We want to build a self-propelled rig that sprays wet-mix shotcrete on fresh tunnel rock, so that nobody has to stand under an unsupported roof. One person drives it to the face, with no cable on the way, and then works the nozzle from the ground. I'm counting on 40 a year.

It should line a tunnel up to 16 m wide and 10 m high from one set-up, with the nozzle about 1 m off the rock, and put down 25 m³ an hour. The arm has to carry 100 kg at the nozzle, which is the full hose plus the kick of the jet. Mixer trucks must be able to discharge over a lip no higher than 1.5 m, and opening anything over the moving parts must stop them. The face has 400 V, good for 130 kW of motors, from a box up to 80 m back. There is no compressed air there, and the nozzle needs about 10 m³/min. Accelerator comes in 1,000 litre caged containers on 1,200 by 1,000 mm pallets; carry two, with 600 litres in each.

For travel: at most 16 t ready to work, 10 m long and 3.2 m wide, with 300 mm of ground clearance. It has to do 12 km/h on the level, climb a 20% ramp and turn inside a 7.5 m outer radius. Everything gets wet, muddy and splashed with concrete. We are plate and section fabricators. This volume won't pay for press tools or forging dies, and our stores can handle at most 400 kinds of part per machine, bought ones included.

## Design

**What the tunnel asks of the arm**

With the nozzle 1 m off the rock, its tip must reach 9 m up and 7 m to each side, carrying 100 kg. The worst load on the arm is everything run out level. I estimate 95 kN m at the boom's heel, to be confirmed by weighing. The carrier's worst cases are a 20% ramp at full mass and the boom turned out over one leg.

**Two telescopes, one standing on the other**

A single long telescope would reach. But to draw a straight 2 m pass along a wall 7 m away, it must slew 16 degrees and change length by 0.28 m at the same time. I put a short telescopic upper boom on a turntable at the main boom's tip. The main boom sets the height and the upper one runs along the tunnel, with 650 + 1,550 = 2,200 mm of stroke.

The main boom is a 200 x 300 x 10 box with a 160 x 260 x 10 box inside and 2,000 mm of stroke. At 70 degrees of lift the head pivot stands at 9.13 m. The level upper boom adds 580 mm and the upright nozzle 472 mm, so the tip reaches 10.2 m.

**Holding the moment at both ends of travel**

The lift cylinder has a 160 bore and gives 362 kN at a working 180 bar. Its lever is 448 mm with the boom level and 236 mm at 70 degrees, which makes 162 and 85 kN m. The load falls as the boom rises. The 60 mm pins carry 422 kN at the 210 bar relief in double shear, or 76 MPa.

A parallel rod cannot level the head, because the boom changes length. Instead, a 90 bore cylinder at the heel feeds an equal one at the head, and an inclination sensor trims the rest. The head cylinder gives 114 kN on a lever of 166 mm with the head in line with the boom, or 19 kN m. At full upward tilt the lever is 112 mm, which leaves 12.8 kN m against an estimated 12. This is the tightest axis, and too near for a guess: if weighing shows more, the cylinder's eye must move out from the pivot.

**Slewing without twisting ten hoses**

Two drives of 2 kN m work in an 80-tooth ring with 14-tooth pinions: 2 x 2 x 80/14 = 22.9 kN m. That holds the run-out boom on about 13 degrees of side slope.

Ten oil lines must cross this joint through 270 degrees. Looped 3/8 inch hose needs 260 mm across its bends, and the column's cheeks stand 250 mm apart. A bought rotary union with a slip ring stands on the axis instead.

**The nozzle's wrist**

Two bought helical actuators roll and tilt the nozzle, each giving 940 N m at 180 bar. The tip stands at most 0.58 m off the roll axis, so 100 kg asks 0.57 kN m, plus the nozzle's own weight. A small motor with a crank wobbles the nozzle 4 degrees to spread the jet. Air and accelerator enter through a stainless ring.

**Moving 25 m³ an hour**

One piston would stop the jet on every return stroke. Two pistons, joined by a swinging S-shaped tube, leave only the short swing. Each cylinder is 200 bore by 920 stroke, or 28.9 litres. With 115 L/min of oil in 90 bore drives and about 0.3 s a swing, they make nearly 18 strokes a minute, or 31 m³/h swept. The rod sides must be linked, through a valve that relieves them and tops them up, so that one piston draws the other back; pump oil for both would leave 20 m³/h.

At 250 bar of oil the concrete reaches 51 bar. That thrusts 102 kN on the 160 mm outlet journal, so the hopper's rear wall is 50 thick. The drive's 159 kN returns through four M20 tie rods. The two rods nearest the working cylinder take about 82% of it, and the lower one sees roughly 295 MPa. Their preload must exceed that, or each stroke tires the threads.

The S-tube is sand cast in steel, since no bent pipe tapers from 200 to 125 along this curve. Its wear plate and wear ring are 450 HB steel, and a nut on the shaft takes up 6 mm of wear. The pump slopes 7 degrees down to the rear, which lowers the hopper for the trucks.

**Diesel to travel, mains to spray**

A diesel for everything would have to deliver over 130 kW at the face, all shift, in tunnel air. I use a 74.9 kW diesel for travel only. A 55 kW motor drives the pumps and a 75 kW one the compressor, which gives 12 m³/min. They draw 98 + 133 = 231 A through a 250 A breaker. The reel holds 35 turns of cable at a mean radius of 0.433 m, or 95 m.

**A carrier that turns in its own tunnel**

With only the front axle steered at 40 degrees, the front corner sweeps about 8.1 m. Steering both axles brings the turning centre to mid-wheelbase, and the rear pipework then sweeps about 6.5 m.

The ramp needs 28 kN plus some 6 kN of rolling drag. The wheels give 24 kN m / 0.52 m = 46 kN. The rear axle rocks 10 degrees on the road, and cylinders lock it during spraying.

Two legs slide out to 1,520 mm from the centreline. An estimated 60 kN on one foot, 670 mm beyond the mouth pad, bends the 160 x 160 x 16 beam with about 113 MPa. Beside the pad I expect about 305 MPa locally. The S355 drawn leaves a margin of 1.16 there, and 1.35 in the inner boom. The usual margin is 1.5, so this beam and the inner boom must be of dearer S460: 460/305 = 1.51. That rests on the estimated 60 kN, so strain gauges must confirm it with the boom out over one leg, and longer pads must spread the load if they read more.

**Four hundred kinds of part**

At 40 machines a year, structure is sawn hollow section and laser-cut S355 plate, folded where it must be and welded, without press tools or forging dies. Plate of 40 mm and more is plasma cut. Pins are turned from 42CrMo4, induction hardened and ground, and their bosses are bored in line after welding, so weld distortion does not matter there.

The limit on kinds forces sharing. One bronze slide pad serves in 42 places, on shims that suit each tube, and one hatch covers five openings. Axles, oil cylinders, engine, compressor, oil pumps and slewing rings are bought.

**Hoses, assembly and service**

Concrete hose, air and accelerator hang in slings under the boom, with loops that pay out the strokes. Oil lines run through guides on the boom's right side.

The frame is welded and painted first. The column follows, then the pump as one unit from behind, then legs, axles, boom, upper boom and nozzle, and last the reels, containers, engine and most cabinets. The upper hopper tips back and a floor door opens for washing out. With its spacer removed, a piston draws back into the water box to be changed.

**Check against the brief**

- Tunnel of 16 by 10 m: met. The tip reaches 10.2 m up and the arm over 11 m aside.
- 100 kg at the nozzle: to be tested. Lift and wrist hold it by sum, but the head has little in hand at full upward tilt, and I expect about 263 MPa in the inner boom over its mouth pad.
- 25 m³/h: missed as drawn, with 20 m³/h swept. The valve that links the rod sides still has to be sized and placed. Once they are linked it is to be tested, and needs the cylinders 81% full.
- Truck lip of 1.5 m: met, 1.33 m over the rubber.
- Guards: missed in part. Switches on grate and upper hopper stop pistons, S-tube and agitator, but the water box's bolted cover, the floor door and the engine hood have none. The oil pumps' coupling also turns behind two open 50 mm windows, which need a riveted mesh cover that nobody can open. Switches like the grate's must stop the pump at the first two and the diesel at the third; piston changes get slower. Their places, flags and leads have to be worked out, and the hood's slatted door is a target that this kind of switch sees poorly. The model still lacks these three switches, the covers for coupling and oil tank, the higher clips for the rear steering hoses, the linked rod sides, the S460, the thicker agitator paddles, the reel's turn counter and the wipers; each holds up its release.
- 400 V, 130 kW, 80 m and 10 m³/min: met but for the power, with 130 kW of main motors, 95 m wound on the reel, most of which must be drawn off at full load, and 12 m³/min. Wound cable overheats, so a turn counter must keep the compressor off until the cable's derating allows full load. Mixer, heating jacket and 24 V supply add up to 4.5 kW: can your box give that? If not, the controller must cap the oil pumps by as much.
- Two containers: met, with 600 litres in each.
- Mass: 14.5 t by estimate, too near 16 t to call met before it is weighed with 600 litres in each container and full tanks.
- Length and width: met, about 9.1 m parked and 2.75 m wide over the hose loops.
- Clearance: met under the axles, with 340 mm for 300. The 312 mm under the rear steering hoses leaves 12 mm, and loaded tyres usually flatten by more, so these hoses must be clipped higher.
- Speed, ramp and turn: met by sum at 15 km/h for 12, 46 kN for 34 and 6.5 m for 7.5.
- One person, clear of bare rock: met with the carrier under supported roof. He drives by diesel, then sprays by wired remote beside it.
- Wet, mud and splashes: missed until the wipers are in; the cabinets' seals need a hosing test.
- 400 kinds: missed once hoses count. The other parts fill all 400 if each piece of a bought unit counts, and the oil hoses, leads and their fittings come on top. Booking bought units whole frees some 40 numbers, enough for hoses and leads in sets and for the wipers, covers, turn counter and relief valve I ask for: can your stores do so?

The weak spots are mine. The parked boom must clear canopy and containers, so travel height is still to be measured; the beacon guard alone stands at 3.45 m. The upper boom can meet the main boom when it is turned fully back with the head tilted up. The controller stops both moves, and the main boom's lowering, short of contact. Its angles are still to be found, with the upper boom run out, the main boom drawn in and the nozzle turned toward it. They hold up the release too, and until they are set the nozzleman must watch it. The levelling cylinder clears its neighbours by only about 4 mm at full lift; the welded parts' scatter must be summed, and its pins moved if that takes up the gap. A stone jammed at the tip of one agitator paddle bends it before the motor stalls: 600 N m put about 700 MPa into its 10 mm plate. The paddles must be 20 thick, for 176 MPa. To hold all but hoses and leads to 400 kinds I left out wipers at the telescopes' mouths and a cleaning cover on the oil tank. Concrete splashes the tubes, so the wipers must return, the main boom's notched at both sides to let the head cylinder's pin through. The tank's cover must return too. The valve shaft's square and the nozzle yoke's end play may need fitting by hand.

design.py (build123d, millimetres) builds the pieces and their assembly, and ends with product, the parts list, where each made piece names the folder of its shop programs. Its other words: bodies: what moves as one, the first standing still; joins: how the copies of a body hold; joints: a tree, each at 0 in the pose drawn; stops: copies that meet at the end of a range; loops: pins that close a linkage; couples: gears, screws, belts and cables; rolls: how it runs on the floor; cables: drawn only; order: each copy with the way it comes from, and how far; show: about six seconds of the product at work; along: threaded on before the wire is fixed; yearly: how many are made in a year; spec: the ratings, loads, sizes and flows of such a product; drives: what moves each axis; tools: tool points with their payload. Part 1 of 11:

FILE: design.py
"""Tunnel shotcrete sprayer: carrier, concrete pump, reels and a ten-axis spraying boom.

x points right, y forward from the rear axle, z up from the floor. A piece of a weldment has that weldment's datum as
its origin; turned pieces and units that are used in several places have their own.
"""
import math
from collections import namedtuple

from build123d import *


UP, DOWN, RIGHT, LEFT, FORE, AFT = (0, 0, 1), (0, 0, -1), (1, 0, 0), (-1, 0, 0), (0, 1, 0), (0, -1, 0)
ORIGIN, CUT = (0, 0, 0), Mode.SUBTRACT
Bolts = namedtuple("Bolts", "size length grip way at")  # thread, shank, clamped length, the way the heads face, where they bear
Ram = namedtuple("Ram", "bore rod stroke closed pin base_eye rod_eye holds inside", defaults=[True, None])  # oil cylinder; closed: pin to pin; eyes: their widths; holds: it has a load-holding valve; inside: lengths of base, piston and gland
Pin = namedtuple("Pin", "d grip keyed feeds", defaults=[False, ()])  # headed pin with a circlip; keyed: a flat on the head; feeds: grease holes, from the head and from the clip
Door = namedtuple("Door", "name at half length hinges latches")  # x out of its frame, z along its hinges; they stand at +half, the latches at -half


def both(v, about=0):
    return about - v, about + v


def grid(xs, ys, zs):
    """Every combination of these coordinates; each is one number or several."""
    xs, ys, zs = (v if hasattr(v, "__iter__") else (v,) for v in (xs, ys, zs))
    return [(x, y, z) for x in xs for y in ys for z in zs]


def polar(r, angle, centre=(0, 0)):
    return centre[0] + r * math.cos(math.radians(angle)), centre[1] + r * math.sin(math.radians(angle))


def aim(at, way):
    """The place of a piece whose own z points that way."""
    return Location(Plane(at, x_dir=FORE if way[0] else RIGHT, z_dir=way))


def plane_of(*corners):
    a, b, c = (Vector(p) for p in corners[:3])
    return Plane(a, x_dir=b - a, z_dir=(b - a).cross(c - b))


def circle_of(count, d, centre=ORIGIN, way=UP, start=0):
    return [tuple((aim(centre, way) * Pos(*polar(d / 2, start + 360 * k / count))).position) for k in range(count)]


def point(frame, at=ORIGIN):
    return tuple((frame * Pos(*at)).position)


def heading(frame, way):
    return tuple(Vector(point(frame, way)) - frame.position)


def carried(bolts, *frames):
    """A unit's bolts, as the piece that carries the unit sees them."""
    return bolts._replace(way=heading(frames[0], bolts.way), at=[point(f, p) for f in frames for p in bolts.at])


def seats(bolts):
    return [aim(at, bolts.way) for at in bolts.at]


def nipple_in(at, along, _=None):
    return aim(at, tuple(-Vector(along)))


def hinge_line(door):
    return door.at * Pos(KNUCKLE_D / 2 + 1, door.half + KNUCKLE_D / 2, 0)


def hinges_of(door):
    return [hinge_line(door) * Pos(0, 0, z) for z in both(door.hinges)]


def latches_of(door):
    return [door.at * aim((0, -door.half - LATCH_OFF, z), RIGHT) for z in both(door.latches)]


def strut(ram, base, eye, axis=RIGHT):
    """The places of a cylinder's barrel and rod between two pins that lie along axis."""
    line = Vector(eye) - Vector(base)
    barrel = Location(Plane(base, x_dir=axis, z_dir=Vector(axis).cross(line)))
    return barrel, barrel * Pos(0, line.length - ram.closed, 0)


# ---- Standard parts
PITCH = {3: 0.5, 6: 1, 8: 1.25, 10: 1.5, 12: 1.75, 16: 2, 20: 2.5}
CLEARANCE = {3: 3.4, 6: 6.6, 8: 9, 10: 11, 12: 13.5, 16: 17.5, 20: 22}  # ISO 273, medium
HEXAGON = {6: (10, 4, 5.2), 8: (13, 5.3, 6.8), 10: (16, 6.4, 8.4), 12: (18, 7.5, 10.8), 16: (24, 10, 14.8), 20: (30, 12.5, 18)}  # flats, head, nut
CIRCLIP = {16: (15.2, 1, 1.1), 20: (19, 1.2, 1.3), 25: (23.9, 1.2, 1.3), 40: (37.5, 1.75, 1.85), 60: (57, 2, 2.15)}  # DIN 471: groove, ring, slot
PIN_PLAY = 0.06  # off the pin, for a running fit in a bush
LUG_PLAY = 0.4  # on the holes of welded lugs
END_PLAY = 0.5  # between a pin's circlip and its lug
TUBE_PLAY = 2  # shim rings, 0 to 4 as the hollow section measures (EN 10219), lie under a pin's circlip and beside the rod's eye
PIN_HEAD, PIN_TAIL = 5, 6
BUSH_TIGHT = 0.09  # a bush in its seat; its bore is turned as much larger, and closes when it is pressed in
LEAD_IN = 1
DOOR_T, KNUCKLE_D, LATCH_STUD, LATCH_OFF = 3, 14, (10, 14), 16
HATCH, HATCH_PITCH = (630, 450), (580, 250)
HATCH_BOLTS = Bolts(10, 25, DOOR_T, UP, grid(*[both(pitch / 2) for pitch in HATCH_PITCH], DOOR_T))

# ---- Frame
WHEELBASE, HALF_WIDTH = 3800, 1140
DECK, DECK_T = 1110, 8
DECK_SEAMS = (660, 2020, 3400, 4670)
UNDER_DECK = DECK - DECK_T
RAIL_IN, RAIL_OUT, RAIL_X = 400, 500, 450
RAIL_TOP = UNDER_DECK - 40
RAIL_FOOT = RAIL_TOP - 300
RAIL_ENDS = (-660, 5250)
TAIL_END, TAIL_TOP = -1810, RAIL_TOP + 100
CROSS_MEMBERS_Y = (1000, 2900, 4450)
BEARERS_Y = (700, 1350, 2020, 2820, 3400, 4100, 4630)
CONTAINER_DECK, CONTAINER_BEAM_Y = TAIL_TOP + 80, 590
SILL = (420, 520)
POST_X, REAR_POST_Y, FRONT_POST_Y = HALF_WIDTH - 50, 635, 645  # from each axle
SILL_ENDS = (REAR_POST_Y + 25, WHEELBASE - FRONT_POST_Y - 25)
APRON_BOLTS = Bolts(10, 25, 8, RIGHT, grid(HALF_WIDTH, (SILL_ENDS[0] + 30, SILL_ENDS[1] - 30), (600, 980)))
BELLY_Y, BELLY_TOP = (900, 1700, 2950), 488
MOTOR_BEARERS_Y = (2390, 2740)  # under the motor's feet, clear of their bolts
BELLY_BEARER_X = (POST_X - 50 + RAIL_IN) / 2
TAIL_BEAM_Y, TAIL_BEAM_TOP = -1440, TAIL_TOP + 80
LEG_Y, LEG_Z = 4850, RAIL_FOOT - 100
SLEW_Y, SLEW_SEAT = 5180, TAIL_TOP + 25
NOSE = RAIL_ENDS[1] + 12
SIDE_DOOR = Door("side door", Pos(HALF_WIDTH, 1345, 750) * Rot(-90, 0, 0), 205, 1210, 450, 525)
LAMP_BOLT = Bolts(10, 25, 8, DOWN, [(0, 0, -8)])
HEAD_LAMPS = [aim((x, NOSE - 4, 985), FORE) for x in both(625)]

# ---- Legs
LEGS = [Pos(0, LEG_Y, 0) * Rot(0, 0, a) for a in (180, 0)]
LEG_X, LEG_TUBE_END, LEG_BEAM_END = 1520, 900, 1438
LEG_HOUSING, LEG_BEAM_W, LEG_BEAM_L = (440, 1320), 160, 890
LEG_BEAM_WALL = 16
LEG_COLLARS_X = (LEG_BEAM_END - LEG_BEAM_L + 32, LEG_TUBE_END - 30)  # over the pads
LEG_RAM = Ram(50, 30, 480, 895, 25, 175, 123)
LEG_RAM_X = (32, 32 + LEG_RAM.closed + LEG_RAM.stroke)
LEG_STRUT = strut(LEG_RAM, *grid(LEG_RAM_X, 0, LEG_Z), AFT)
LEG_BASE_PIN, LEG_ROD_PIN = Pin(25, 200 + TUBE_PLAY), Pin(25, LEG_BEAM_W + TUBE_PLAY)
JACK_UP, JACK_DOWN = 340, 140  # stroke left each way
JACK_BOLTS = Bolts(16, 40, 20, UP, grid(both(45, LEG_X), both(95), LEG_HOUSING[1] + 40))
FOOT_SCREW = Bolts(16, 40, 12, DOWN, [(LEG_X, 0, 18)])

# ---- Axles, wheels and drive line
TYRE_D, TYRE_W, RIM_D, TRACK = 1040, 280, 508, 1990  # 10.00-20
AXLE_Z, KING_X, STEER, ROCK = TYRE_D / 2, 780, 40, 10
OUTER_STEER = 28  # the outer wheel, when the inner one is at full lock; the steering arms point at the middle of the machine
WHEEL_X = TRACK / 2 - KING_X
AXLES = [Pos(0, 0, AXLE_Z), Pos(0, WHEELBASE, AXLE_Z) * Rot(0, 0, 180)]  # each one's +y faces the drop box
KNUCKLES = [axle * Pos(x, 0, 0) for axle in AXLES for x in both(KING_X)]
HUBS = [at * aim(ORIGIN, way) for at, way in zip(KNUCKLES, (LEFT, RIGHT) * 2)]
HUB_FACE, STUDS = 240, circle_of(10, 335)  # ISO 4107: ten M22 x 1.5 on 335, pilot 281
TRACK_STUD, STEER_STUD, STEER_BASE = (-95, 230, -145), (-29, -165, -70), (240, -165, -70)
AXLE_RAM = Ram(63, 35, 225, 418, 25, 30, 30)  # one size steers both axles and locks the rear one
STEER_STRUT = strut(AXLE_RAM, STEER_BASE, (KING_X + STEER_STUD[0], *STEER_STUD[1:]), DOWN)
AXLE_BOLTS = Bolts(20, 50, 25, DOWN, grid((*both(60, -RAIL_X), *both(60, RAIL_X)), both(115), 75))
TRUNNION_D, TRUNNION_Y = 160, (225, 290)
BUSH_SEAT, BUSH_L, BUSH_COLLAR, SEAL_W = TRUNNION_D + 15, 46, (198, 5), 12  # the bush and seal of each trunnion, and of the pump's outlet
ROCKERS = [aim((0, way * (TRUNNION_Y[0] + BUSH_COLLAR[1] + 0.2), AXLE_Z), (0, way, 0)) for way in (1, -1)]
ROCKER_D, ROCKER_L = 220, BUSH_L + SEAL_W + 6
ROCKER_GREASE = ((99, 0, ROCKER_L), DOWN, ROCKER_L - BUSH_L / 2 + 3)  # from the outer face to a cross drilling
AXLE_STOP = (100 + RAIL_IN * math.sin(math.radians(ROCK))) / math.cos(math.radians(ROCK))  # the axle's pad, rocked up
ROCKER_PLATE_Y, ROCKER_PLATE_T = 270, 40  # the cross plates also take the rear axle's pull and braking
ROCKER_BOLTS = Bolts(20, 50, 25, AFT, grid((-355, -285, 285, 355), 245, 700))
SHAFT_Y = (345, WHEELBASE / 2 - 155)
SHAFT_BOLTS = [Bolts(12, 30, 12, way, circle_of(4, 125, (0, y, 0), FORE, 45)) for y, way in ((SHAFT_Y[0] + 12, FORE), (SHAFT_Y[1] - 12, AFT))]
DROP_BOX, DROP = Pos(0, WHEELBASE / 2, AXLE_Z), 240
DROP_BOX_BOLTS = Bolts(16, 40, 15, AFT, grid(both(130), -115, (200, 300)))
TRAVEL_BOLTS = Bolts(16, 40, 20, FORE, circle_of(4, 220, (0, 120, DROP), FORE, 45))
DROP_RATIO, BEVEL_RATIO, HUB_RATIO = 2, 4, 6

# ---- The boom's pose
SLEW, LIFT, REACH, HEAD_TILT, UPPER_SLEW, BEAM_OUT, LANCE_OUT, ROLL, NOZZLE_TILT = 5.5, 7.5, 1500, -6.5, -4.5, 80, 120, -55, -15

# ---- Column
SLEW_FOOT = Pos(0, SLEW_Y, 0)
COLUMN = SLEW_FOOT * Rot(0, 0, SLEW)
MODULE, RING_TEETH, PINION_TEETH = 8, 80, 14
RING_D, RACE_D, RING_TOP = 840, 740, SLEW_SEAT + 76
COLUMN_FOOT = RING_TOP + 25
RING_BOLTS = Bolts(16, 80, 60, UP, circle_of(24, 698, (0, 0, SLEW_SEAT + 60), UP, 7.5))
COLUMN_BOLTS = Bolts(20, 50, 25, UP, circle_of(24, 796, (0, 0, COLUMN_FOOT)))
SLEW_DRIVES = [Pos(x, 0, COLUMN_FOOT) for x in both(MODULE * (RING_TEETH - PINION_TEETH) / 2)]
SLEW_DRIVE_BOLTS = Bolts(12, 30, 15, UP, circle_of(6, 188, (0, 0, 15), UP, 30))
UNION = Pos(0, 0, COLUMN_FOOT)  # the rotary union on the slewing axis; it has the slew drives' pilot and flange
UNION_D, UNION_H, UNION_CAP_D, UNION_TOP = 150, 270, 90, 335  # its housing
UNION_PORTS_Z, UNION_LEAD_Z = [1345 + 45 * k for k in range(5)], 1605  # on the column: each pair of ports, and the slip ring's gland
STEM_D, STEM_TOP, STEM_FOOT_D, STEM_FLATS, STEM_END = 100, 260, 130, 110, 1110  # the frame's hoses enter the stem's lower end
CHEEK_X, CHEEK_T, PIN_BOSS_L = 125, 20, 25
HEEL, LIFT_BASE, MASTER_BASE = (-200, 2135), (-30, 1720), (-155, 1895)  # y, z on the column
LONG_PIN, SHORT_PIN = Pin(60, 2 * (CHEEK_X + CHEEK_T + PIN_BOSS_L), True, (75, 75)), Pin(60, 280, True, (55, 55))
MASTER_PIN = Pin(40, 2 * (CHEEK_X + CHEEK_T), True, (75,))
ANCHOR_D, ANCHOR_L, ANCHOR_SPIGOT = 70, 55, 50  # the boss of every 40 pin
BUSH_FLANGE = 4.5  # faced to suit the welded fork, for 0.5 a side
SHIM = 2  # under each slide pad: 0 to 4, chosen to suit the tubes, for 0.2 a side
SLEW_ENDS, SLEW_STOP = (-90, 180), Rot(0, 0, 45) * Pos(472, 0, 0)

# ---- Main boom: origin on the heel pin
BOOM = COLUMN * Pos(0, *HEEL) * Rot(LIFT, 0, 0)
INNER = BOOM * Pos(0, REACH, 0)
BOOM_Z, OUTER_W, OUTER_H, INNER_W, INNER_H = 255, 200, 300, 160, 260
OUTER_ENDS, INNER_ENDS = (-300, 4850), (1500, 5110)
INNER_WALL, TIP_LUG_T = 10, 20
LUG_OUT = OUTER_W / 2 + 15
LIFT_EYE, MASTER_EYE, HEAD_PIVOT, HEAD_RAM_BASE = (1155, -25), (800, 55), (5290, 430), (4330, BOOM_Z)
LIFT_RAM = Ram(160, 90, 500, 1015, 60, 245, 195)
MASTER_RAM = Ram(90, 45, 250, 783, 40, 245, 175, holds=False)  # its oil drives the head's cylinder of the same bore: level within 6 degrees, and the sensor trims the rest
REACH_RAM = Ram(100, 80, 2000, 2400, 40, 179, 135)  # it buckles at 215 kN; a port relief of 70 bar holds its push to 55
REACH_RAM_Y = -230
REACH_PIN = BOOM * aim((-MASTER_PIN.grip / 2, REACH_RAM_Y, BOOM_Z), RIGHT)
LIFT_STRUT = strut(LIFT_RAM, point(COLUMN, (0, *LIFT_BASE)), point(BOOM, (0, *LIFT_EYE)), heading(COLUMN, LEFT))
MASTER_STRUT = strut(MASTER_RAM, point(COLUMN, (0, *MASTER_BASE)), point(BOOM, (0, *MASTER_EYE)), heading(COLUMN, RIGHT))
REACH_STRUT = strut(REACH_RAM, *grid(0, (REACH_RAM_Y, REACH_RAM_Y + REACH_RAM.closed + REACH), BOOM_Z))
INNER_PIN = Pin(40, INNER_W + TUBE_PLAY, True)
PAD, PAD_PITCH = (80, 120, 9.8 - SHIM), 70
PAD_SCREWS = Bolts(6, 16, PAD[2] + SHIM - 1, UP, grid(both(25), 0, PAD[2] - 1))
THICK_WALL_BOLTS, THIN_WALL_BOLTS = (Bolts(6, length, wall + SHIM, DOWN, grid(0, both(PAD_PITCH / 2), -wall - SHIM)) for length, wall in ((18, 10), (12, 5)))
BOOM_MOUTH_PADS = [Pos(0, OUTER_ENDS[1] - 100, BOOM_Z) * Rot(0, a, 0) * Pos(x, 0, 10 + SHIM - size / 2)
                   for turns, size, xs in (((0, 180), OUTER_H, (0,)), ((90, 270), OUTER_W, both(72))) for a in turns for x in xs]
BOOM_TAIL_PADS = [Pos(0, INNER_ENDS[0] + 70, BOOM_Z) * Rot(0, 90 * k, 0) * Pos(0, 0, (INNER_H, INNER_W)[k % 2] / 2 + SHIM) for k in range(4)]
LAMP_BAR_Y, BOOM_TOP = 2300, BOOM_Z + OUTER_H / 2
LAMP_PLATES = [Pos(x, LAMP_BAR_Y, BOOM_TOP + 80) for x in (-160, 460)]
PLATE_LAMPS = [aim((x, 4, 95), FORE) for x in both(75)]
BOOM_LAMP_BOLTS = Bolts(8, 16, 8, UP, grid(0, both(64), 8))
HOSE_GUIDES_Y = (600, 1700, 2800, 3900)
BOOM_SENSOR = aim((0, OUTER_ENDS[0] - 10, BOOM_Z - 65), AFT)
SLING_EYES_Y = (2100, 3850, 4600)
HINGE_LUG = 40  # from its foot to its hole
LOCK_EYE, LOCK_BASE = (620, 112, 68), (RAIL_OUT + HINGE_LUG, 112, RAIL_TOP + 50)  # on the axle and on the frame
LOCK_STRUTS = [strut(AXLE_RAM, (way * LOCK_BASE[0], *LOCK_BASE[1:]), point(AXLES[0], (way * LOCK_EYE[0], *LOCK_EYE[1:])), (0, -way, 0)) for way in (-1, 1)]

# ---- Head: origin on its pivot
HEAD = INNER * Pos(0, *HEAD_PIVOT) * Rot(HEAD_TILT, 0, 0)
HEAD_EYE, HEAD_TOP, TABLE_Y = (115, -165), 280, 290
HEAD_RAM = Ram(90, 45, 315, 826, 40, 49, 175)
HEAD_STRUT = strut(HEAD_RAM, point(INNER, (0, *HEAD_RAM_BASE)), point(HEAD, (0, *HEAD_EYE)), heading(COLUMN, RIGHT))
INNER_PINS = [INNER * aim((-INNER_W / 2, y, BOOM_Z), RIGHT) * Rot(0, 0, 90) for y in (REACH_RAM_Y + REACH_RAM.closed, HEAD_RAM_BASE[0])]
KEYED_PINS = [(frame * aim((-pin.grip / 2, *at), RIGHT), pin) for frame, at, pin in (
    (COLUMN, HEEL, LONG_PIN), (COLUMN, LIFT_BASE, LONG_PIN), (COLUMN, MASTER_BASE, MASTER_PIN), (BOOM, LIFT_EYE, SHORT_PIN), (BOOM, MASTER_EYE, MASTER_PIN),
    (HEAD, (0, 0), SHORT_PIN), (HEAD, HEAD_EYE, MASTER_PIN))] + [(INNER_PINS[1], INNER_PIN)]
TABLE_BOLTS = Bolts(16, 40, 20, DOWN, circle_of(8, 390, (0, TABLE_Y, HEAD_TOP - 20), UP, 22.5))
VALVE_SECTIONS = [48 * k - 120 for k in range(6)]
HEAD_VALVE = aim((320, 92, 110), AFT)
VALVE_BOLTS = Bolts(10, 25, 8, DOWN, grid(both(140), both(35), -8))
HEAD_BOX_BOLTS = Bolts(8, 16, 6, LEFT, grid(-LUG_OUT - 6, (175, 545), (0, 190)))
SENSOR_BOLTS = Bolts(6, 12, 6, UP, grid(both(38), 0, 6))
HEAD_FRONT = HEAD * Pos(0, 560, HEAD_TOP - 25 - OUTER_H / 2) * Rot(180, 0, 0) * Pos(0, -OUTER_ENDS[0], -BOOM_Z)
HEAD_SENSOR = HEAD.inverse() * HEAD_FRONT * BOOM_SENSOR

# ---- Upper boom: three square tubes that stand on their corners
UPPER = HEAD * Pos(0, TABLE_Y, 0) * Rot(0, 0, UPPER_SLEW)
CRADLE_FOOT, BEAM_Z = HEAD_TOP + 100, 580
DIAMOND = UPPER * Pos(0, 0, BEAM_Z) * Rot(0, 45, 0)
BEAM = DIAMOND * Pos(0, BEAM_OUT, 0)
LANCE = BEAM * Pos(0, LANCE_OUT, 0)
CRADLE_BOLTS = Bolts(12, 30, 12, UP, [(*polar(244, a + half), CRADLE_FOOT) for half in (0, 180) for a in (-48, -16, 16, 48)])
CRADLE_W, BEAM_W, LANCE_W = 180, 150, 120
CRADLE_ENDS, BEAM_ENDS, LANCE_ENDS = (-250, 550), (-1000, 1420), (-850, 1480)
CRADLE_PADS = [Rot(0, 90 * k, 0) * Pos(0, y, 5 + SHIM - CRADLE_W / 2) for y in (CRADLE_ENDS[0] + 70, CRADLE_ENDS[1] - 70) for k in range(4)]
BEAM_MOUTH_PADS = [Rot(0, 90 * k, 0) * Pos(0, BEAM_ENDS[1] - 70, 5 + SHIM - BEAM_W / 2) for k in range(4)]
LANCE_TAIL_PADS = [Rot(0, 90 * k, 0) * Pos(0, LANCE_ENDS[0] + 70, LANCE_W / 2 + SHIM) for k in range(4)]
LEG_MOUTH_PADS, LEG_TAIL_PADS = ([Pos(x, 0, LEG_Z) * Rot(90 * k, 0, 0) * Pos(0, 0, z + SHIM) for k in range(4)]  # crosswise, so that they bear on the beam's corners
                                 for x, z in ((LEG_TUBE_END - 50, -90), (LEG_BEAM_END - LEG_BEAM_L + 42, LEG_BEAM_W / 2)))
ALL_PADS = [frame * at for frame, pads in ((INNER, BOOM_TAIL_PADS), (LANCE, LANCE_TAIL_PADS), *[(leg, LEG_TAIL_PADS) for leg in LEGS], (BOOM, BOOM_MOUTH_PADS),
                                           (DIAMOND, CRADLE_PADS), (BEAM, BEAM_MOUTH_PADS), *[(leg, LEG_MOUTH_PADS) for leg in LEGS]) for at in pads]
BEAM_RAM, LANCE_RAM = Ram(50, 30, 650, 820, 25, 30, 30), Ram(70, 56, 1550, 2400, 25, 135, 103)  # the lance's buckles at 64 kN; a port relief of 55 bar holds its push to 21
BEAM_RAM_Z, LANCE_RAM_Y = BEAM_Z - 160, BEAM_ENDS[0] + 50
BEAM_RAM_PINS = grid(0, (CRADLE_ENDS[1] - HINGE_LUG, BEAM_ENDS[0] + HINGE_LUG + BEAM_OUT), BEAM_RAM_Z)
BEAM_STRUT = strut(BEAM_RAM, *BEAM_RAM_PINS)
LANCE_STRUT = strut(LANCE_RAM, *grid(0, (LANCE_RAM_Y, LANCE_RAM_Y + LANCE_RAM.closed + LANCE_OUT), 0))
CLEVIS_PIN, LANCE_PIN = Pin(25, 51, True, (25,)), Pin(25, LANCE_W + TUBE_PLAY)
UPPER_BAR_Y, UPPER_BAR_TOP, UPPER_BAR_X = 380, 1020, 560
UPPER_LAMPS = [aim((x, UPPER_BAR_Y + 3, UPPER_BAR_TOP - 120), FORE) for x in both(340)]
SIGNAL_LAMP = Pos(0, UPPER_BAR_Y + 50, UPPER_BAR_TOP + 8)

# ---- Nozzle head
ACTUATOR_L = 235
ACTUATOR_BOLTS = Bolts(12, 30, 15, UP, circle_of(6, 190, (0, 0, 15)))
OUTPUT_BOLTS = Bolts(10, 25, 12, UP, circle_of(6, 115, (0, 0, 12)))
ROLL_SEAT = LANCE * aim((0, LANCE_ENDS[1] + 15, 0), FORE)
WRIST = LANCE * Pos(0, LANCE_ENDS[1] + 15 + ACTUATOR_L, 0) * Rot(0, ROLL - 45, 0)
TILT_Y = 145
TILT_SEAT = aim((90, TILT_Y, 0), LEFT)
HOLDER = WRIST * Pos(90 - ACTUATOR_L, TILT_Y, 0) * Rot(NOZZLE_TILT, 0, 0) * Rot(0, 180, 0)  # x away from the actuator, y the way it sprays
WOBBLE, WOBBLE_ARM, GIMBAL_AT, SHELF_Y = 4, 215, (70, 115, 0), -155
GIMBAL = HOLDER * Pos(GIMBAL_AT) * Rot(-WOBBLE, 0, 0)
WOBBLE_SEAT = aim((GIMBAL_AT[0], SHELF_Y, 0), AFT)
WOBBLE_BOLTS = Bolts(8, 16, 8, UP, grid(0, both(46), 8))
CRANK = HOLDER * aim((GIMBAL_AT[0], SHELF_Y + 15, 0), FORE)
THROW = WOBBLE_ARM * math.sin(math.radians(WOBBLE))
CRANK_PROFILE = ((0, 0), (30, 0), (32, 1), (32, 18), (72, 18), (72, 45), (70, 46), (0, 46))
NOZZLE_SEAT = aim((125, 45, 0), FORE)
NOZZLE = GIMBAL * NOZZLE_SEAT
LINE_BORE, TIP_BORE, TIP_L = 76, 45, 300
TIP_BOLTS = Bolts(10, 40, 27, UP, circle_of(4, 128, (0, 0, 27), UP, 45))
RING_ENDS, RING_OUTSIDE, INLET_Z, INLET_THREAD, INLET_L = (-84, -15), 130, -55, (26.44, 1.814), 45  # R 3/4 inlets
O_RINGS_Z, O_RING_GROOVE = (-76, -34), 94.4  # each O-ring is squeezed 17%
RING_SCREW = Bolts(6, 18, 0, RIGHT, [(RING_OUTSIDE / 2 + 0.2, 0, -24)])  # its tip bears in a groove of the body
INLETS = [aim((0, way * RING_OUTSIDE / 2, INLET_Z), (0, way, 0)) for way in (-1, 1)]

# ---- Concrete pump: origin where the S-tube's axis meets the hopper's front wall
PUMP_SLOPE = 7
PUMP = Pos(0, -1950, 800) * Rot(PUMP_SLOPE, 0, 0)
PUMP_BORE, PUMP_STROKE, OUTLET_BORE = 200, 920, 125
SWING, SWING_R, S_TUBE_WALL = 35, 225, 15
BARREL_X, BARREL_Z = polar(SWING_R, SWING - 90)
BARREL_ENDS, WATER_BOX_L, PISTON_L = (25, 1105), 280, 130
WATER_BOX_WALLS, WATER_BOX_TOP, DRIVE_PILOT = (25, 40), -10, 100.5
SPACER_L, SPACER_D, SPACER_NECK = 170, 99, 46  # with its spacer out, the rod's flange draws a piston right into the water box
ROD_END = PISTON_L + SPACER_L
WATER_BOX_END = BARREL_ENDS[1] + WATER_BOX_L
CHROME = 0.2  # in the delivery cylinders
BARRELS = [Pos(x, 0, BARREL_Z) for x in both(BARREL_X)]
PISTONS = [PUMP * at * aim((0, y, 0), FORE) for at, y in zip(BARRELS, (50, 50 + PUMP_STROKE))]
VALVE = PUMP * Rot(0, SWING, 0)  # the S-tube stands before the left cylinder
HOPPER_X, HOPPER_L, HOPPER_TOP, HOPPER_FLOOR, RIM_Z = 400, 520, 180, -370, 420
OUTLET_WALL_T = 50  # the outlet's thrust, 102 kN at 51 bar, gives 115 MPa in wall and flange
HOPPER_ROOM = HOPPER_L + 20 - OUTLET_WALL_T
RIM_X, RIM_Y = 480, -670
AGITATOR = (-260, 100)  # y, z
HANGER_BOLTS = Bolts(20, 50, 25, AFT, grid(both(455), 0, (-300, -190, -80)))
WEAR_PLATE_BOLTS = Bolts(16, 40, 25, FORE, [*grid(both(245), 25, -82), *grid(both(180), 25, -332)])  # outside the wear ring's track
WEAR_PLATE_HOLE = 21.5  # blind, with a flat floor
TIE_RODS = [*grid(both(170), 0, -45), *grid(both(225), 0, -300)]
SHAFT_BEARING_BOLTS = Bolts(12, 30, 18, FORE, circle_of(4, 165, (0, 43, 0), FORE, 45))
TAKE_UP = 6  # the nut on the crank draws the S-tube so far toward the wear plate, as ring and plate wear
ARM_Y, ARM_T, SQUARE = -60, 50, 60  # 65 kN of thrust bend the arm with 90 MPa; 5.3 kN m press the square's flanks with 130 MPa
SHAFT_D, BEARING_D, BEARING_FLANGE, BEARING_ENDS = 80, 110, 195, (ARM_Y + TAKE_UP + 1, 99.9)
SHAFT_SEALS_Y = (BEARING_ENDS[0] + 2, BEARING_ENDS[0] + 10)
BEARING_GREASE = ((-BEARING_FLANGE / 2, 0, 34), RIGHT, 60)  # mouth, way and depth
OUTLET_D, OUTLET_MOUTH, GLAND_T = 240, 458, 12
OUTLET_HOLE = OUTLET_D + 2  # the housing lines itself up on the journal before its bolts are drawn tight
OUTLET_FEED, OUTLET_SHOULDER = OUTLET_MOUTH + BUSH_L / 2, OUTLET_MOUTH + BUSH_L + SEAL_W
JOURNAL_ENDS = (430, OUTLET_SHOULDER + TAKE_UP + 2)  # fully drawn forward, it still fills the pressure seal
JOURNAL_ROOM = JOURNAL_ENDS[1] + 5  # for the welded hopper's scatter
GLAND = PUMP * aim((0, -OUTLET_MOUTH, 0), FORE)
GLAND_BOLTS = Bolts(10, 25, GLAND_T, UP, circle_of(6, 218, (0, 0, GLAND_T)))  # they hold the pressure seal's 20 kN
OUTLET_GREASE = ((0, 110, HOPPER_L + 40.7), (0, *polar(1, -97.5)), 84)
OUTLET_PLUG = Bolts(6, 12, 0, FORE, [(0, OUTLET_D / 2, OUTLET_FEED)])  # it shuts the cross drilling to the bush
OUTLET_BOLTS = Bolts(16, 40, 20, AFT, circle_of(6, 290, (0, -HOPPER_L - 40, 0), FORE))
DRIVE_RAM_BOLTS = Bolts(20, 50, 25, FORE, grid(both(65), WATER_BOX_END + 25, both(65)))
PISTON_BOLTS = Bolts(10, 40, 27, UP, circle_of(4, 76, (0, 0, PISTON_L + 15), UP, 45))
SPACER_BOLTS = Bolts(10, 25, 12, UP, circle_of(4, 76, (0, 0, ROD_END + 12), UP, 45))
BOX_COVER = Pos(0, BARREL_ENDS[1] + WATER_BOX_WALLS[0] / 2 + HATCH_PITCH[1] / 2, WATER_BOX_TOP)
BOX_DRAIN = Bolts(16, 40, 0, DOWN, [(0, BARREL_ENDS[1] + 80, -340)])
TIE_ROD_L = WATER_BOX_END + 25
SQUARE_PILOT, SHAFT_ENDS = SQUARE + 1, (ARM_Y - ARM_T, 151)
SQUARES_Y = ((SHAFT_ENDS[0] + 2, ARM_Y), (SHAFT_ENDS[1] - TAKE_UP - 1, SHAFT_ENDS[1] - TAKE_UP - 1 - CLEVIS_PIN.grip))  # outer end and shoulder; the crank slides on its square
SHAFT_THREAD, SHAFT_NUT = (55, 2), (88, 26)  # M55 x 2; the nut across and high
WEAR_PLATE_T, THRUST_RING_T, THRUST_SQUEEZE = 24.5, 15, 3
WEAR_RING_Y = ARM_Y + THRUST_RING_T - THRUST_SQUEEZE
SWING_RAM = Ram(50, 30, 172, 377, 25, 30, 30, inside=(22, 40, 73))  # the cushioned ends of its stroke stop the S-tube on the ports, within 0.4
SWING_Y = SHAFT_ENDS[1] - CLEVIS_PIN.grip / 2
CRANK_PINS = grid(both(26), SWING_Y, 150)
SWING_X, SWING_Z, SWING_YOKE_T, SWING_YOKE_ARM = 484, 125, 50, 48
WEB_NOTCH_Y, WEB_NOTCH_Z = 170, (60, 160)  # the yoke's ends pass through the pump's webs; the pump slides in 30 below its place
SWING_BASES = grid(both(SWING_X), SWING_Y, SWING_Z)
SWING_STRUTS = [strut(SWING_RAM, point(PUMP, a), point(VALVE, b), heading(PUMP, way)) for a, b, way in zip(SWING_BASES, CRANK_PINS, (AFT, FORE))]
CLEVIS_PINS = [frame * Location(Plane(at, x_dir=Vector(way).cross(Vector(flat)), z_dir=way)) * Pos(0, 0, -CLEVIS_PIN.grip / 2) for frame, places, way, flats in (
    (UPPER, BEAM_RAM_PINS, RIGHT, (FORE, AFT)), (Pos(), [at.position for at, _ in LOCK_STRUTS], AFT, (RIGHT, LEFT)),
    (PUMP, SWING_BASES, AFT, (LEFT, RIGHT)), (VALVE, CRANK_PINS, AFT, (DOWN, DOWN))) for at, flat in zip(places, flats)]
CLEAN_OUT, DOOR_D, DOOR_FOOT = (0, -125), 170, HOPPER_FLOOR - 25
DOOR_HINGE, DOOR_OPEN, DOOR_ARM_X = (-28, HOPPER_FLOOR - 10 - HINGE_LUG), 30, 40  # its lever lets it down, once the lock pin is out
DOOR_CATCH = (-HOPPER_L - 20 - HINGE_LUG, -228)
DOOR_PINS = [PUMP * aim((way * (DOOR_ARM_X + 20.5), *DOOR_HINGE), (-way, 0, 0)) for way in (-1, 1)]
LOCK_PIN = PUMP * aim((DOOR_ARM_X + 20.5, *DOOR_CATCH), RIGHT)
AGITATOR_SEATS = [aim((way * (HOPPER_X + 21), *AGITATOR), (way, 0, 0)) for way in (-1, 1)]
AGITATOR_BOLTS = Bolts(12, 30, 16, UP, grid(both(53.2), 0, 16))  # SAE J744 A: two bolts 106.4 apart, pilot 82.55

# ---- Upper hopper, grate and lid
FUNNEL_FOOT, BAND_TOP = HOPPER_TOP + 22.4, RIM_Z + 88
TIP_X, TIP_HINGE = 215, (-HOPPER_L - 85, HOPPER_TOP + 15)  # the upper hopper tips back for cleaning
GRATE_HINGE, GRATE_X = (-140, RIM_Z + 8 + HINGE_LUG), 449
LID_OPEN, HOPPER_TIPPED, GRATE_OPEN = 90, 63, 107.7  # hopper and grate stop past centre
GRATE_BARS = [50 * k - 400 for k in range(17)]
HINGE_PIN = Pin(16, 20.5)
REAR_SKIRT_BOLTS = Bolts(8, 16, 6, FORE, grid(range(-400, 401, 200), RIM_Y + 6, BAND_TOP - 30))
SIDE_SKIRT_BOLTS = [Bolts(8, 16, 6, (-way, 0, 0), grid(way * (RIM_X - 6), (-590, -400, -210), BAND_TOP - 30)) for way in (-1, 1)]
GRATE_SWITCH = aim((380, 0, RIM_Z + 130), AFT)
HOPPER_SWITCH = aim((-HOPPER_X - 28, -60, HOPPER_TOP), DOWN) * Rot(0, 0, -90)  # under the fixed flange; it loses the upper one's flag, 10 away, within 1 degree
LEVEL_SENSOR = aim((-300, 25, 30), FORE)  # 110 above the ports
WALL_Y = TAIL_END - 4
LID_X, LID_HINGE = 505, (WALL_Y - HINGE_LUG, 1715)
LID_LINE = ((-1880, 1735), (-2690, 1425), (-2705, 1270))  # y, z of its outer face
TREAD = (30, 8, 1.5, 70)  # length, width, height, pitch
FUNNEL_KNEE = FUNNEL_FOOT + 70  # the back stands upright to here
FUNNEL_KNEE_X = HOPPER_X + (RIM_X - HOPPER_X) * (FUNNEL_KNEE - FUNNEL_FOOT + 1) / (RIM_Z - FUNNEL_FOOT + 1)
FUNNEL_SIDES = [[(way * HOPPER_X, -HOPPER_L, FUNNEL_FOOT - 1), (way * HOPPER_X, 0, FUNNEL_FOOT - 1), (way * RIM_X, 0, RIM_Z), (way * RIM_X, RIM_Y, RIM_Z),
                 (way * FUNNEL_KNEE_X, -HOPPER_L, FUNNEL_KNEE)] for way in (-1, 1)]
FUNNEL_TURNED_OVER = plane_of(*FUNNEL_SIDES[0]).offset(-4).location * plane_of(*FUNNEL_SIDES[1]).location.inverse()
HOPPER_HANDLE = ([(-200, 0, 0), (-200, -70, 0), (200, -70, 0), (200, 0, 0)], 30, 16)
GAS_SPRING, GAS_BASE, GAS_EYE = Ram(20, 10, 270, 340, 16, 26, 31), (LID_HINGE[0], 1500), (-2200, 1500)
GAS_X, GAS_PIN = LID_X + 21, Pin(16, 37)
GAS_STRUT = strut(GAS_SPRING, (GAS_X, *GAS_BASE), (GAS_X, *GAS_EYE))
TIP_SPRING, TIP_SPRING_BASE, TIP_SPRING_EYE = Ram(23, 14, 100, 275, 16, 26, 26), (-355, 165), (-677, 278)
SPRING_LUG_X = HOPPER_X + 40  # both springs pass their dead centre as the hopper passes its own, and leave 170 N at the handle
TIP_STRUTS = [[PUMP * at for at in strut(TIP_SPRING, (x, *TIP_SPRING_BASE), (x, *TIP_SPRING_EYE))] for x in both(SPRING_LUG_X + 23.9)]
TIP_SPRING_PINS = [PUMP * aim((way * x, *at), (way * out, 0, 0))
                   for at, x, out in ((TIP_SPRING_BASE, SPRING_LUG_X + GAS_PIN.grip, -1), (TIP_SPRING_EYE, SPRING_LUG_X, 1)) for way in (-1, 1)]
LID_HANDLE = aim((0, (LID_LINE[1][0] + LID_LINE[2][0]) / 2, (LID_LINE[1][1] + LID_LINE[2][1]) / 2), (0, LID_LINE[2][1] - LID_LINE[1][1], LID_LINE[1][0] - LID_LINE[2][0]))
HANDLE_BOLTS = Bolts(6, 12, 3, DOWN, grid(both(55), 0, -3))
LID_CORNER_BOLTS = carried(Bolts(6, 12, 0, UP, [*grid(both(LID_X - 30), both(28), 0), *grid(both(LID_X - 60), 55, 0)]), LID_HANDLE)
LID_EDGE = Pos(0, *LID_LINE[1]) * Rot(math.degrees(math.atan2(LID_LINE[0][1] - LID_LINE[1][1], LID_LINE[0][0] - LID_LINE[1][0])), 0, 0) * Pos(0, 35, 0)
LID_POSTS = grid(both(385), 0, 5)
LID_GRIP_BOLTS = carried(Bolts(8, 16, 8, DOWN, grid(both(385), 0, -3)), LID_EDGE)

# ---- Concrete line
OUTLET_Y, PIPE_D, COLLAR_D = 730, 140, 148  # DN 125 line with 5.5 inch collars
CROSS_Y, CROSS_Z = point(PUMP, (0, -OUTLET_Y - 340, 0))[1:]
RISE = 41  # degrees; at full lock and full rock a rear tyre passes between the side pipe and the rail
RISING = (-math.cos(math.radians(RISE)), 0, math.sin(math.radians(RISE)))
KNEE = Vector(-817, CROSS_Y, CROSS_Z)
SHOULDER = KNEE + Vector(RISING) * 626
PIPE_X, PIPE_Z = SHOULDER.X, SHOULDER.Z
SIDE_PIPE_Y = (CROSS_Y + 440, 2050)
REDUCER_L = 1800
PIPE_JOINTS = [PUMP * aim((0, -OUTLET_Y, 0), AFT) * Rot(0, 0, 90), aim((-340, CROSS_Y, CROSS_Z), LEFT) * Rot(0, 0, 150), aim((-620, CROSS_Y, CROSS_Z), LEFT) * Rot(0, 0, 150),
               aim(KNEE + Vector(RISING) * 162, RISING) * Rot(0, 0, 180), *[aim((PIPE_X, y, PIPE_Z), FORE) * Rot(0, 0, a) for y, a in zip(SIDE_PIPE_Y, (180, 90))]]
PIPE_STAYS_Y = (-1300, REAR_POST_Y, WHEELBASE - FRONT_POST_Y)
SADDLE = PIPE_D / 2 + 10  # from the pipe's axis to what carries its saddle
REDUCER_D, U_BOLT_D = 90, 16
U_BOLT_X = (PIPE_D + U_BOLT_D) / 2
REDUCER_SADDLE = Pos(PIPE_X, PIPE_STAYS_Y[2], PIPE_Z)
ARM_PIVOT = (-480, -HOPPER_L - 85)
PIPE_SADDLES = [*[Pos(PIPE_X, y, PIPE_Z) for y in PIPE_STAYS_Y[:2]], PUMP * Pos(ARM_PIVOT[0], -OUTLET_Y - 340, 0) * Rot(0, 0, 90) * Rot(0, 180, 0)]
ARM_PIN = Pin(25, 71)
CONCRETE_HOSE, FERRULE_L = 100, 180
LINE_END, NOZZLE_TAIL = PIPE_JOINTS[5] * Pos(0, 0, REDUCER_L), NOZZLE * aim((0, 0, -135), DOWN)
HOSE_JOINTS = [Pos(at) * Rot(0, 0, yaw) * Rot(pitch, 0, 0) * aim(ORIGIN, FORE) for at, yaw, pitch in (((-790, 8340, 1890), -10, 11), ((-1050, 11040, 2200), 32, -13), ((-1380, 11830, 2820), -90, 27))]
HOSE_CLAMP_BOLT = Bolts(12, 30, 15, RIGHT, [(15, 78, 0)])

# ---- Rear wall, rails, ladder and step
WALL_X, WALL_TOP, REEL_PLATE_X = (-660, 350), 2110, 690
PLATFORM = TAIL_TOP + 8
TOP_RAIL_Y, TOP_RAIL_Z = -1760, 2355
TOP_RAIL = ([(x, TOP_RAIL_Y, z) for x, z in ((-635, WALL_TOP), (-635, TOP_RAIL_Z), (295, TOP_RAIL_Z), (295, WALL_TOP))], 100, 34, 3)
LEFT_RAIL = ([(x, TAIL_BEAM_Y, z) for x, z in ((-1050, TAIL_BEAM_TOP), (-1050, 2215), (-590, 2215), (-590, TAIL_BEAM_TOP))], 100, 34, 3)
GRAB_RAIL = ([(-1115, y, z) for y, z in ((-980, PLATFORM), (-980, 1675), (-730, 1675), (-730, PLATFORM))], 85, 34, 3)
REEL_GUARD = ([(1100, -660, 1200), (1100, -830, 1200), (1100, -1060, 1020), (1100, -1850, 1020), (RAIL_OUT + 10, -1850, 1020)], 100, 34, 3)
LAMP_BRACKETS = [Pos(x, TOP_RAIL_Y, TOP_RAIL_Z + 17) for x in both(350, -170)]
BRACKET_LAMPS = [aim((x, -4, 85), AFT) for x in both(66)]
SENSOR_ARM = Pos(-170, TOP_RAIL_Y, TOP_RAIL_Z) * Rot(42, 0, 0) * Pos(0, -17, 0)
CAMERA, HOPPER_LAMP = aim((0, -8, 350), AFT), aim((0, -8, 220), AFT)
ARM_LEAD_Z = 70
STOP_BUTTONS = [aim((-600, WALL_Y, 2040), AFT), aim((300, 2062, 1950), FORE)]
LADDER_Y, LADDER_X, WASHER_TRAY = (-1300, -900), -1335, 468
WASHER_BOLTS = Bolts(10, 25, 8, DOWN, grid((-960, -700), (-1220, -1100), WASHER_TRAY - 8))
STEP_TOP, STEP_CORNERS = 630, ((490, -2330), (490, -2980), (825, -2980), (1060, -2330))
EDGE_BAR = (10, 640, 70)
ROUND_LAMPS = [bracket * at for bracket, at in zip(LAMP_BRACKETS, BRACKET_LAMPS)]
WATER_INLET = aim((-1210, -4, 820), AFT)

# ---- Cable guides
ROLLER_L, GUIDE_TOP = 309, 320
GUIDES = [PUMP * Pos(-790, -850, 205), PUMP * Pos(920, -560, 485)]
ROLLERS = [*[aim((x, -75, GUIDE_TOP), DOWN) for x in both(125)], *[aim((-155, -12, z), RIGHT) for z in (65, 265)]]

# ---- Cable reel
REEL_Y, REEL_Z, REEL_D, REEL_W, REEL_DRUM_D, SPOKE_D, SPOKES = -1425, 1800, 1400, 324, 660, 30, 12
REEL_SEAT = aim((REEL_PLATE_X + 20, REEL_Y, REEL_Z), RIGHT)
REEL = REEL_SEAT * Pos(0, 0, 62)  # the plane of the inner spokes
REEL_BOX_FRONT, MAINS_D = -1170, 44
REEL_DRIVE_BOLTS = Bolts(16, 40, 20, UP, circle_of(8, 290, (0, 0, 20), UP, 22.5))
REEL_BOLTS = Bolts(12, 30, 12, UP, circle_of(6, 180, (0, 0, 47)))
SLIP_RING_BOLTS = Bolts(8, 16, 8, DOWN, circle_of(4, 215, (0, 0, -148), UP, 45))

REEL_HATCH = aim((WALL_X[1] + 2, REEL_Y - 20, REEL_Z - 20), LEFT) * Rot(0, 0, 90)
SPOKE_COPE, SADDLE_DEPTH = (REEL_D - SPOKE_D) / 2 - 0.15, 7
SADDLE_ANGLES, REEL_TURN = [360 * (k + 0.5) / SPOKES for k in range(SPOKES)], -3
SPOKE_PLACES = [REEL * Rot(0, 0, angle + REEL_TURN) for angle in SADDLE_ANGLES]

# ---- Water reel
WATER_D, WATER_W, WATER_DRUM_D = 820, 284, 440
WATER_AT = (-818, -2000, 1595)
WATER = aim(WATER_AT, RIGHT)
WATER_HUBS = [WATER * Rot(a, 0, 0) * Pos(0, 0, WATER_W / 2 + 2) for a in (180, 0)]
WATER_HUB_L = 60
WATER_BOLTS = Bolts(6, 18, 8, UP, circle_of(6, 145, (0, 0, 8)))
WATER_STAY_BOLTS = Bolts(8, 16, 8, UP, circle_of(4, 90, (0, 0, WATER_HUB_L + 8), UP, 45))

# ---- Accelerator
CONTAINERS = [Pos(x, 0, CONTAINER_DECK) for x in both(585)]
PALLET, BOTTLE_TOP, CAGE_TOP = (1000, 1200, 138), 1215, 1255
PALLET_PLAY, PALLET_BOARD, FORKS_Y = 5, 12, both(270)
HOLD_DOWN_BOLTS = Bolts(10, 25, 15, UP, grid(both(HALF_WIDTH - 22), 0, PALLET_BOARD + 15))
HOLD_DOWNS = [Pos(0, y, CONTAINER_DECK) for y in FORKS_Y]
DOSING = Pos(-770, 1010, BELLY_TOP)
DOSING_BOLTS = carried(Bolts(10, 25, 8, DOWN, grid(both(70), (0, 780), -8)), DOSING)

# ---- Engine, power pack, compressor and tanks
ENGINE_Y, CRANK_Z = 3950, 1420
ENGINE_BOLTS = Bolts(16, 40, DECK_T, DOWN, grid((-720, -120), both(250, ENGINE_Y), UNDER_DECK))
TRAVEL_PUMP_BOLTS = Bolts(16, 40, 20, RIGHT, circle_of(4, 260, (50, ENGINE_Y, CRANK_Z), RIGHT, 45))
HOOD_X, HOOD_HALF, HOOD_TOP, HOOD_SHOULDER = (-1100, -20), 460, 2000, 170  # the boom folds back over it
HOOD = Pos(sum(HOOD_X) / 2, ENGINE_Y, DECK)
HOOD_BOLTS = carried(Bolts(8, 16, 3, UP, grid((-460, 0, 460), both(HOOD_HALF + 28), 3)), HOOD)
PUMP_HOOD = ((1095, DECK), (1045, DECK), (1045, 1480), (560, 1740), (HOOD_X[1] + 3, 1740))  # x, z
PUMP_HOOD_BOLTS = Bolts(8, 16, 3, UP, grid(1076, both(300, ENGINE_Y), DECK + 3))
HOOD_DOOR = Door("hood door", HOOD * Pos(0, HOOD_HALF + 3, 470) * Rot(0, 0, 90), 410, 460, 150, 150)  # to dipstick, filters and belt
HOOD_HATCH = aim(((PUMP_HOOD[2][0] + PUMP_HOOD[3][0]) / 2, ENGINE_Y, (PUMP_HOOD[2][1] + PUMP_HOOD[3][1]) / 2), (PUMP_HOOD[3][1] - PUMP_HOOD[2][1], 0, PUMP_HOOD[2][0] - PUMP_HOOD[3][0])) * Pos(0, 0, 3)
MASTER_HANDLE = aim((PUMP_HOOD[1][0] + 3, ENGINE_Y - 320, 1330), RIGHT)
EXHAUST, EXHAUST_D = aim((-800, ENGINE_Y + 390, 1750), LEFT), 60
ENGINE_RAIL = ([(1118, y, z) for y, z in ((3470, DECK), (3470, 1700), (3580, 2085), (4390, 2085), (4390, DECK))], 100, 34, 3)
FILTERS = [Pos(330, 1800, 2308) * Rot(0, 0, 180), Pos(300, ENGINE_Y + 60, 1743) * Rot(0, 0, 90)]
FILTER_SEAT_BOLTS, FILTER_BOLTS = (Bolts(8, 16, t, DOWN, grid(both(60), both(70), -t)) for t in (8, 3))
COMPRESSOR = ((-1130, -430), (1500, 3380), (DECK, 2135))
COMPRESSOR_BOLTS = Bolts(16, 40, DECK_T, DOWN, grid((-1000, -600), (1580, 3080), UNDER_DECK))
COOLER_BOLTS = Bolts(10, 25, DECK_T, DOWN, grid((-300, -60), (3000, 3280), UNDER_DECK))
PACK_X, MOTOR_FLANGE, MOTOR_SPIGOT = 790, 550, 450  # IEC 60072 flange FF500: eight holes of 18.5 on 500
PACK = Pos(PACK_X, 2300, BELLY_TOP + 250)  # IEC 250: the shaft stands 250 above the feet
PUMP_INLET = (-110, -1170, -188)  # the mouth of the pumps' common suction pipe
MOTOR_FOOT, MOTOR_FOOT_HOLE = 45, 24
PACK_BOLTS = Bolts(20, 80, 8, DOWN, grid(both(203, PACK_X), (2470, 2819), BELLY_TOP - 8))  # IEC 250 M: four plain holes of 24, 406 by 349
PUMP_STACK_BOLTS = Bolts(16, 40, 22, FORE, circle_of(8, 500, (0, 22, 0), FORE, 22.5))
OIL_TANK, OIL_TANK_AT = (760, 500, 600), Pos(-70, 1130, DECK) * Rot(0, 0, 90)  # 220 L
SMALL_TANK, SMALL_TANKS = (470, 500, 380), [Pos(-770, 2620, BELLY_TOP), Pos(330, 3110, DECK) * Rot(0, 0, 90)]  # 85 L of fuel, 90 L of drive oil
SMALL_TANK_BOLTS = Bolts(8, 16, 5, UP, grid(both(190), both(SMALL_TANK[1] / 2 + 28), 5))
SMALL_TANK_ENDS = [at * Rot(0, 0, a) * Pos(0, -SMALL_TANK[1] / 2, 0) for at in SMALL_TANKS for a in (0, 180)]
SMALL_TANK_PORT, COCK_OUT, COCK_L = aim((0, -3, 70), AFT), 40, 90
TANK_COCKS = [end * SMALL_TANK_PORT * Rot(0, 0, a) for end, a in zip(SMALL_TANK_ENDS, (90, -90, 90, -90))]  # fuel return and suction, turned inboard; drive oil suction and return, forward
OIL_TANK_BOLTS = carried(Bolts(8, 16, 5, UP, grid(both(330), both(OIL_TANK[1] / 2 + 28), 5)), OIL_TANK_AT)
OIL_TANK_ENDS = [OIL_TANK_AT * Rot(0, 0, a) * Pos(0, -OIL_TANK[1] / 2, 0) for a in (0, 180)]
TANK_PORT, SUCTION_BORE, SUCTION_D, SUCTION_X = aim((0, -3, 110), AFT), 76, 89, 325  # 279 L/min flow at 1.0 m/s
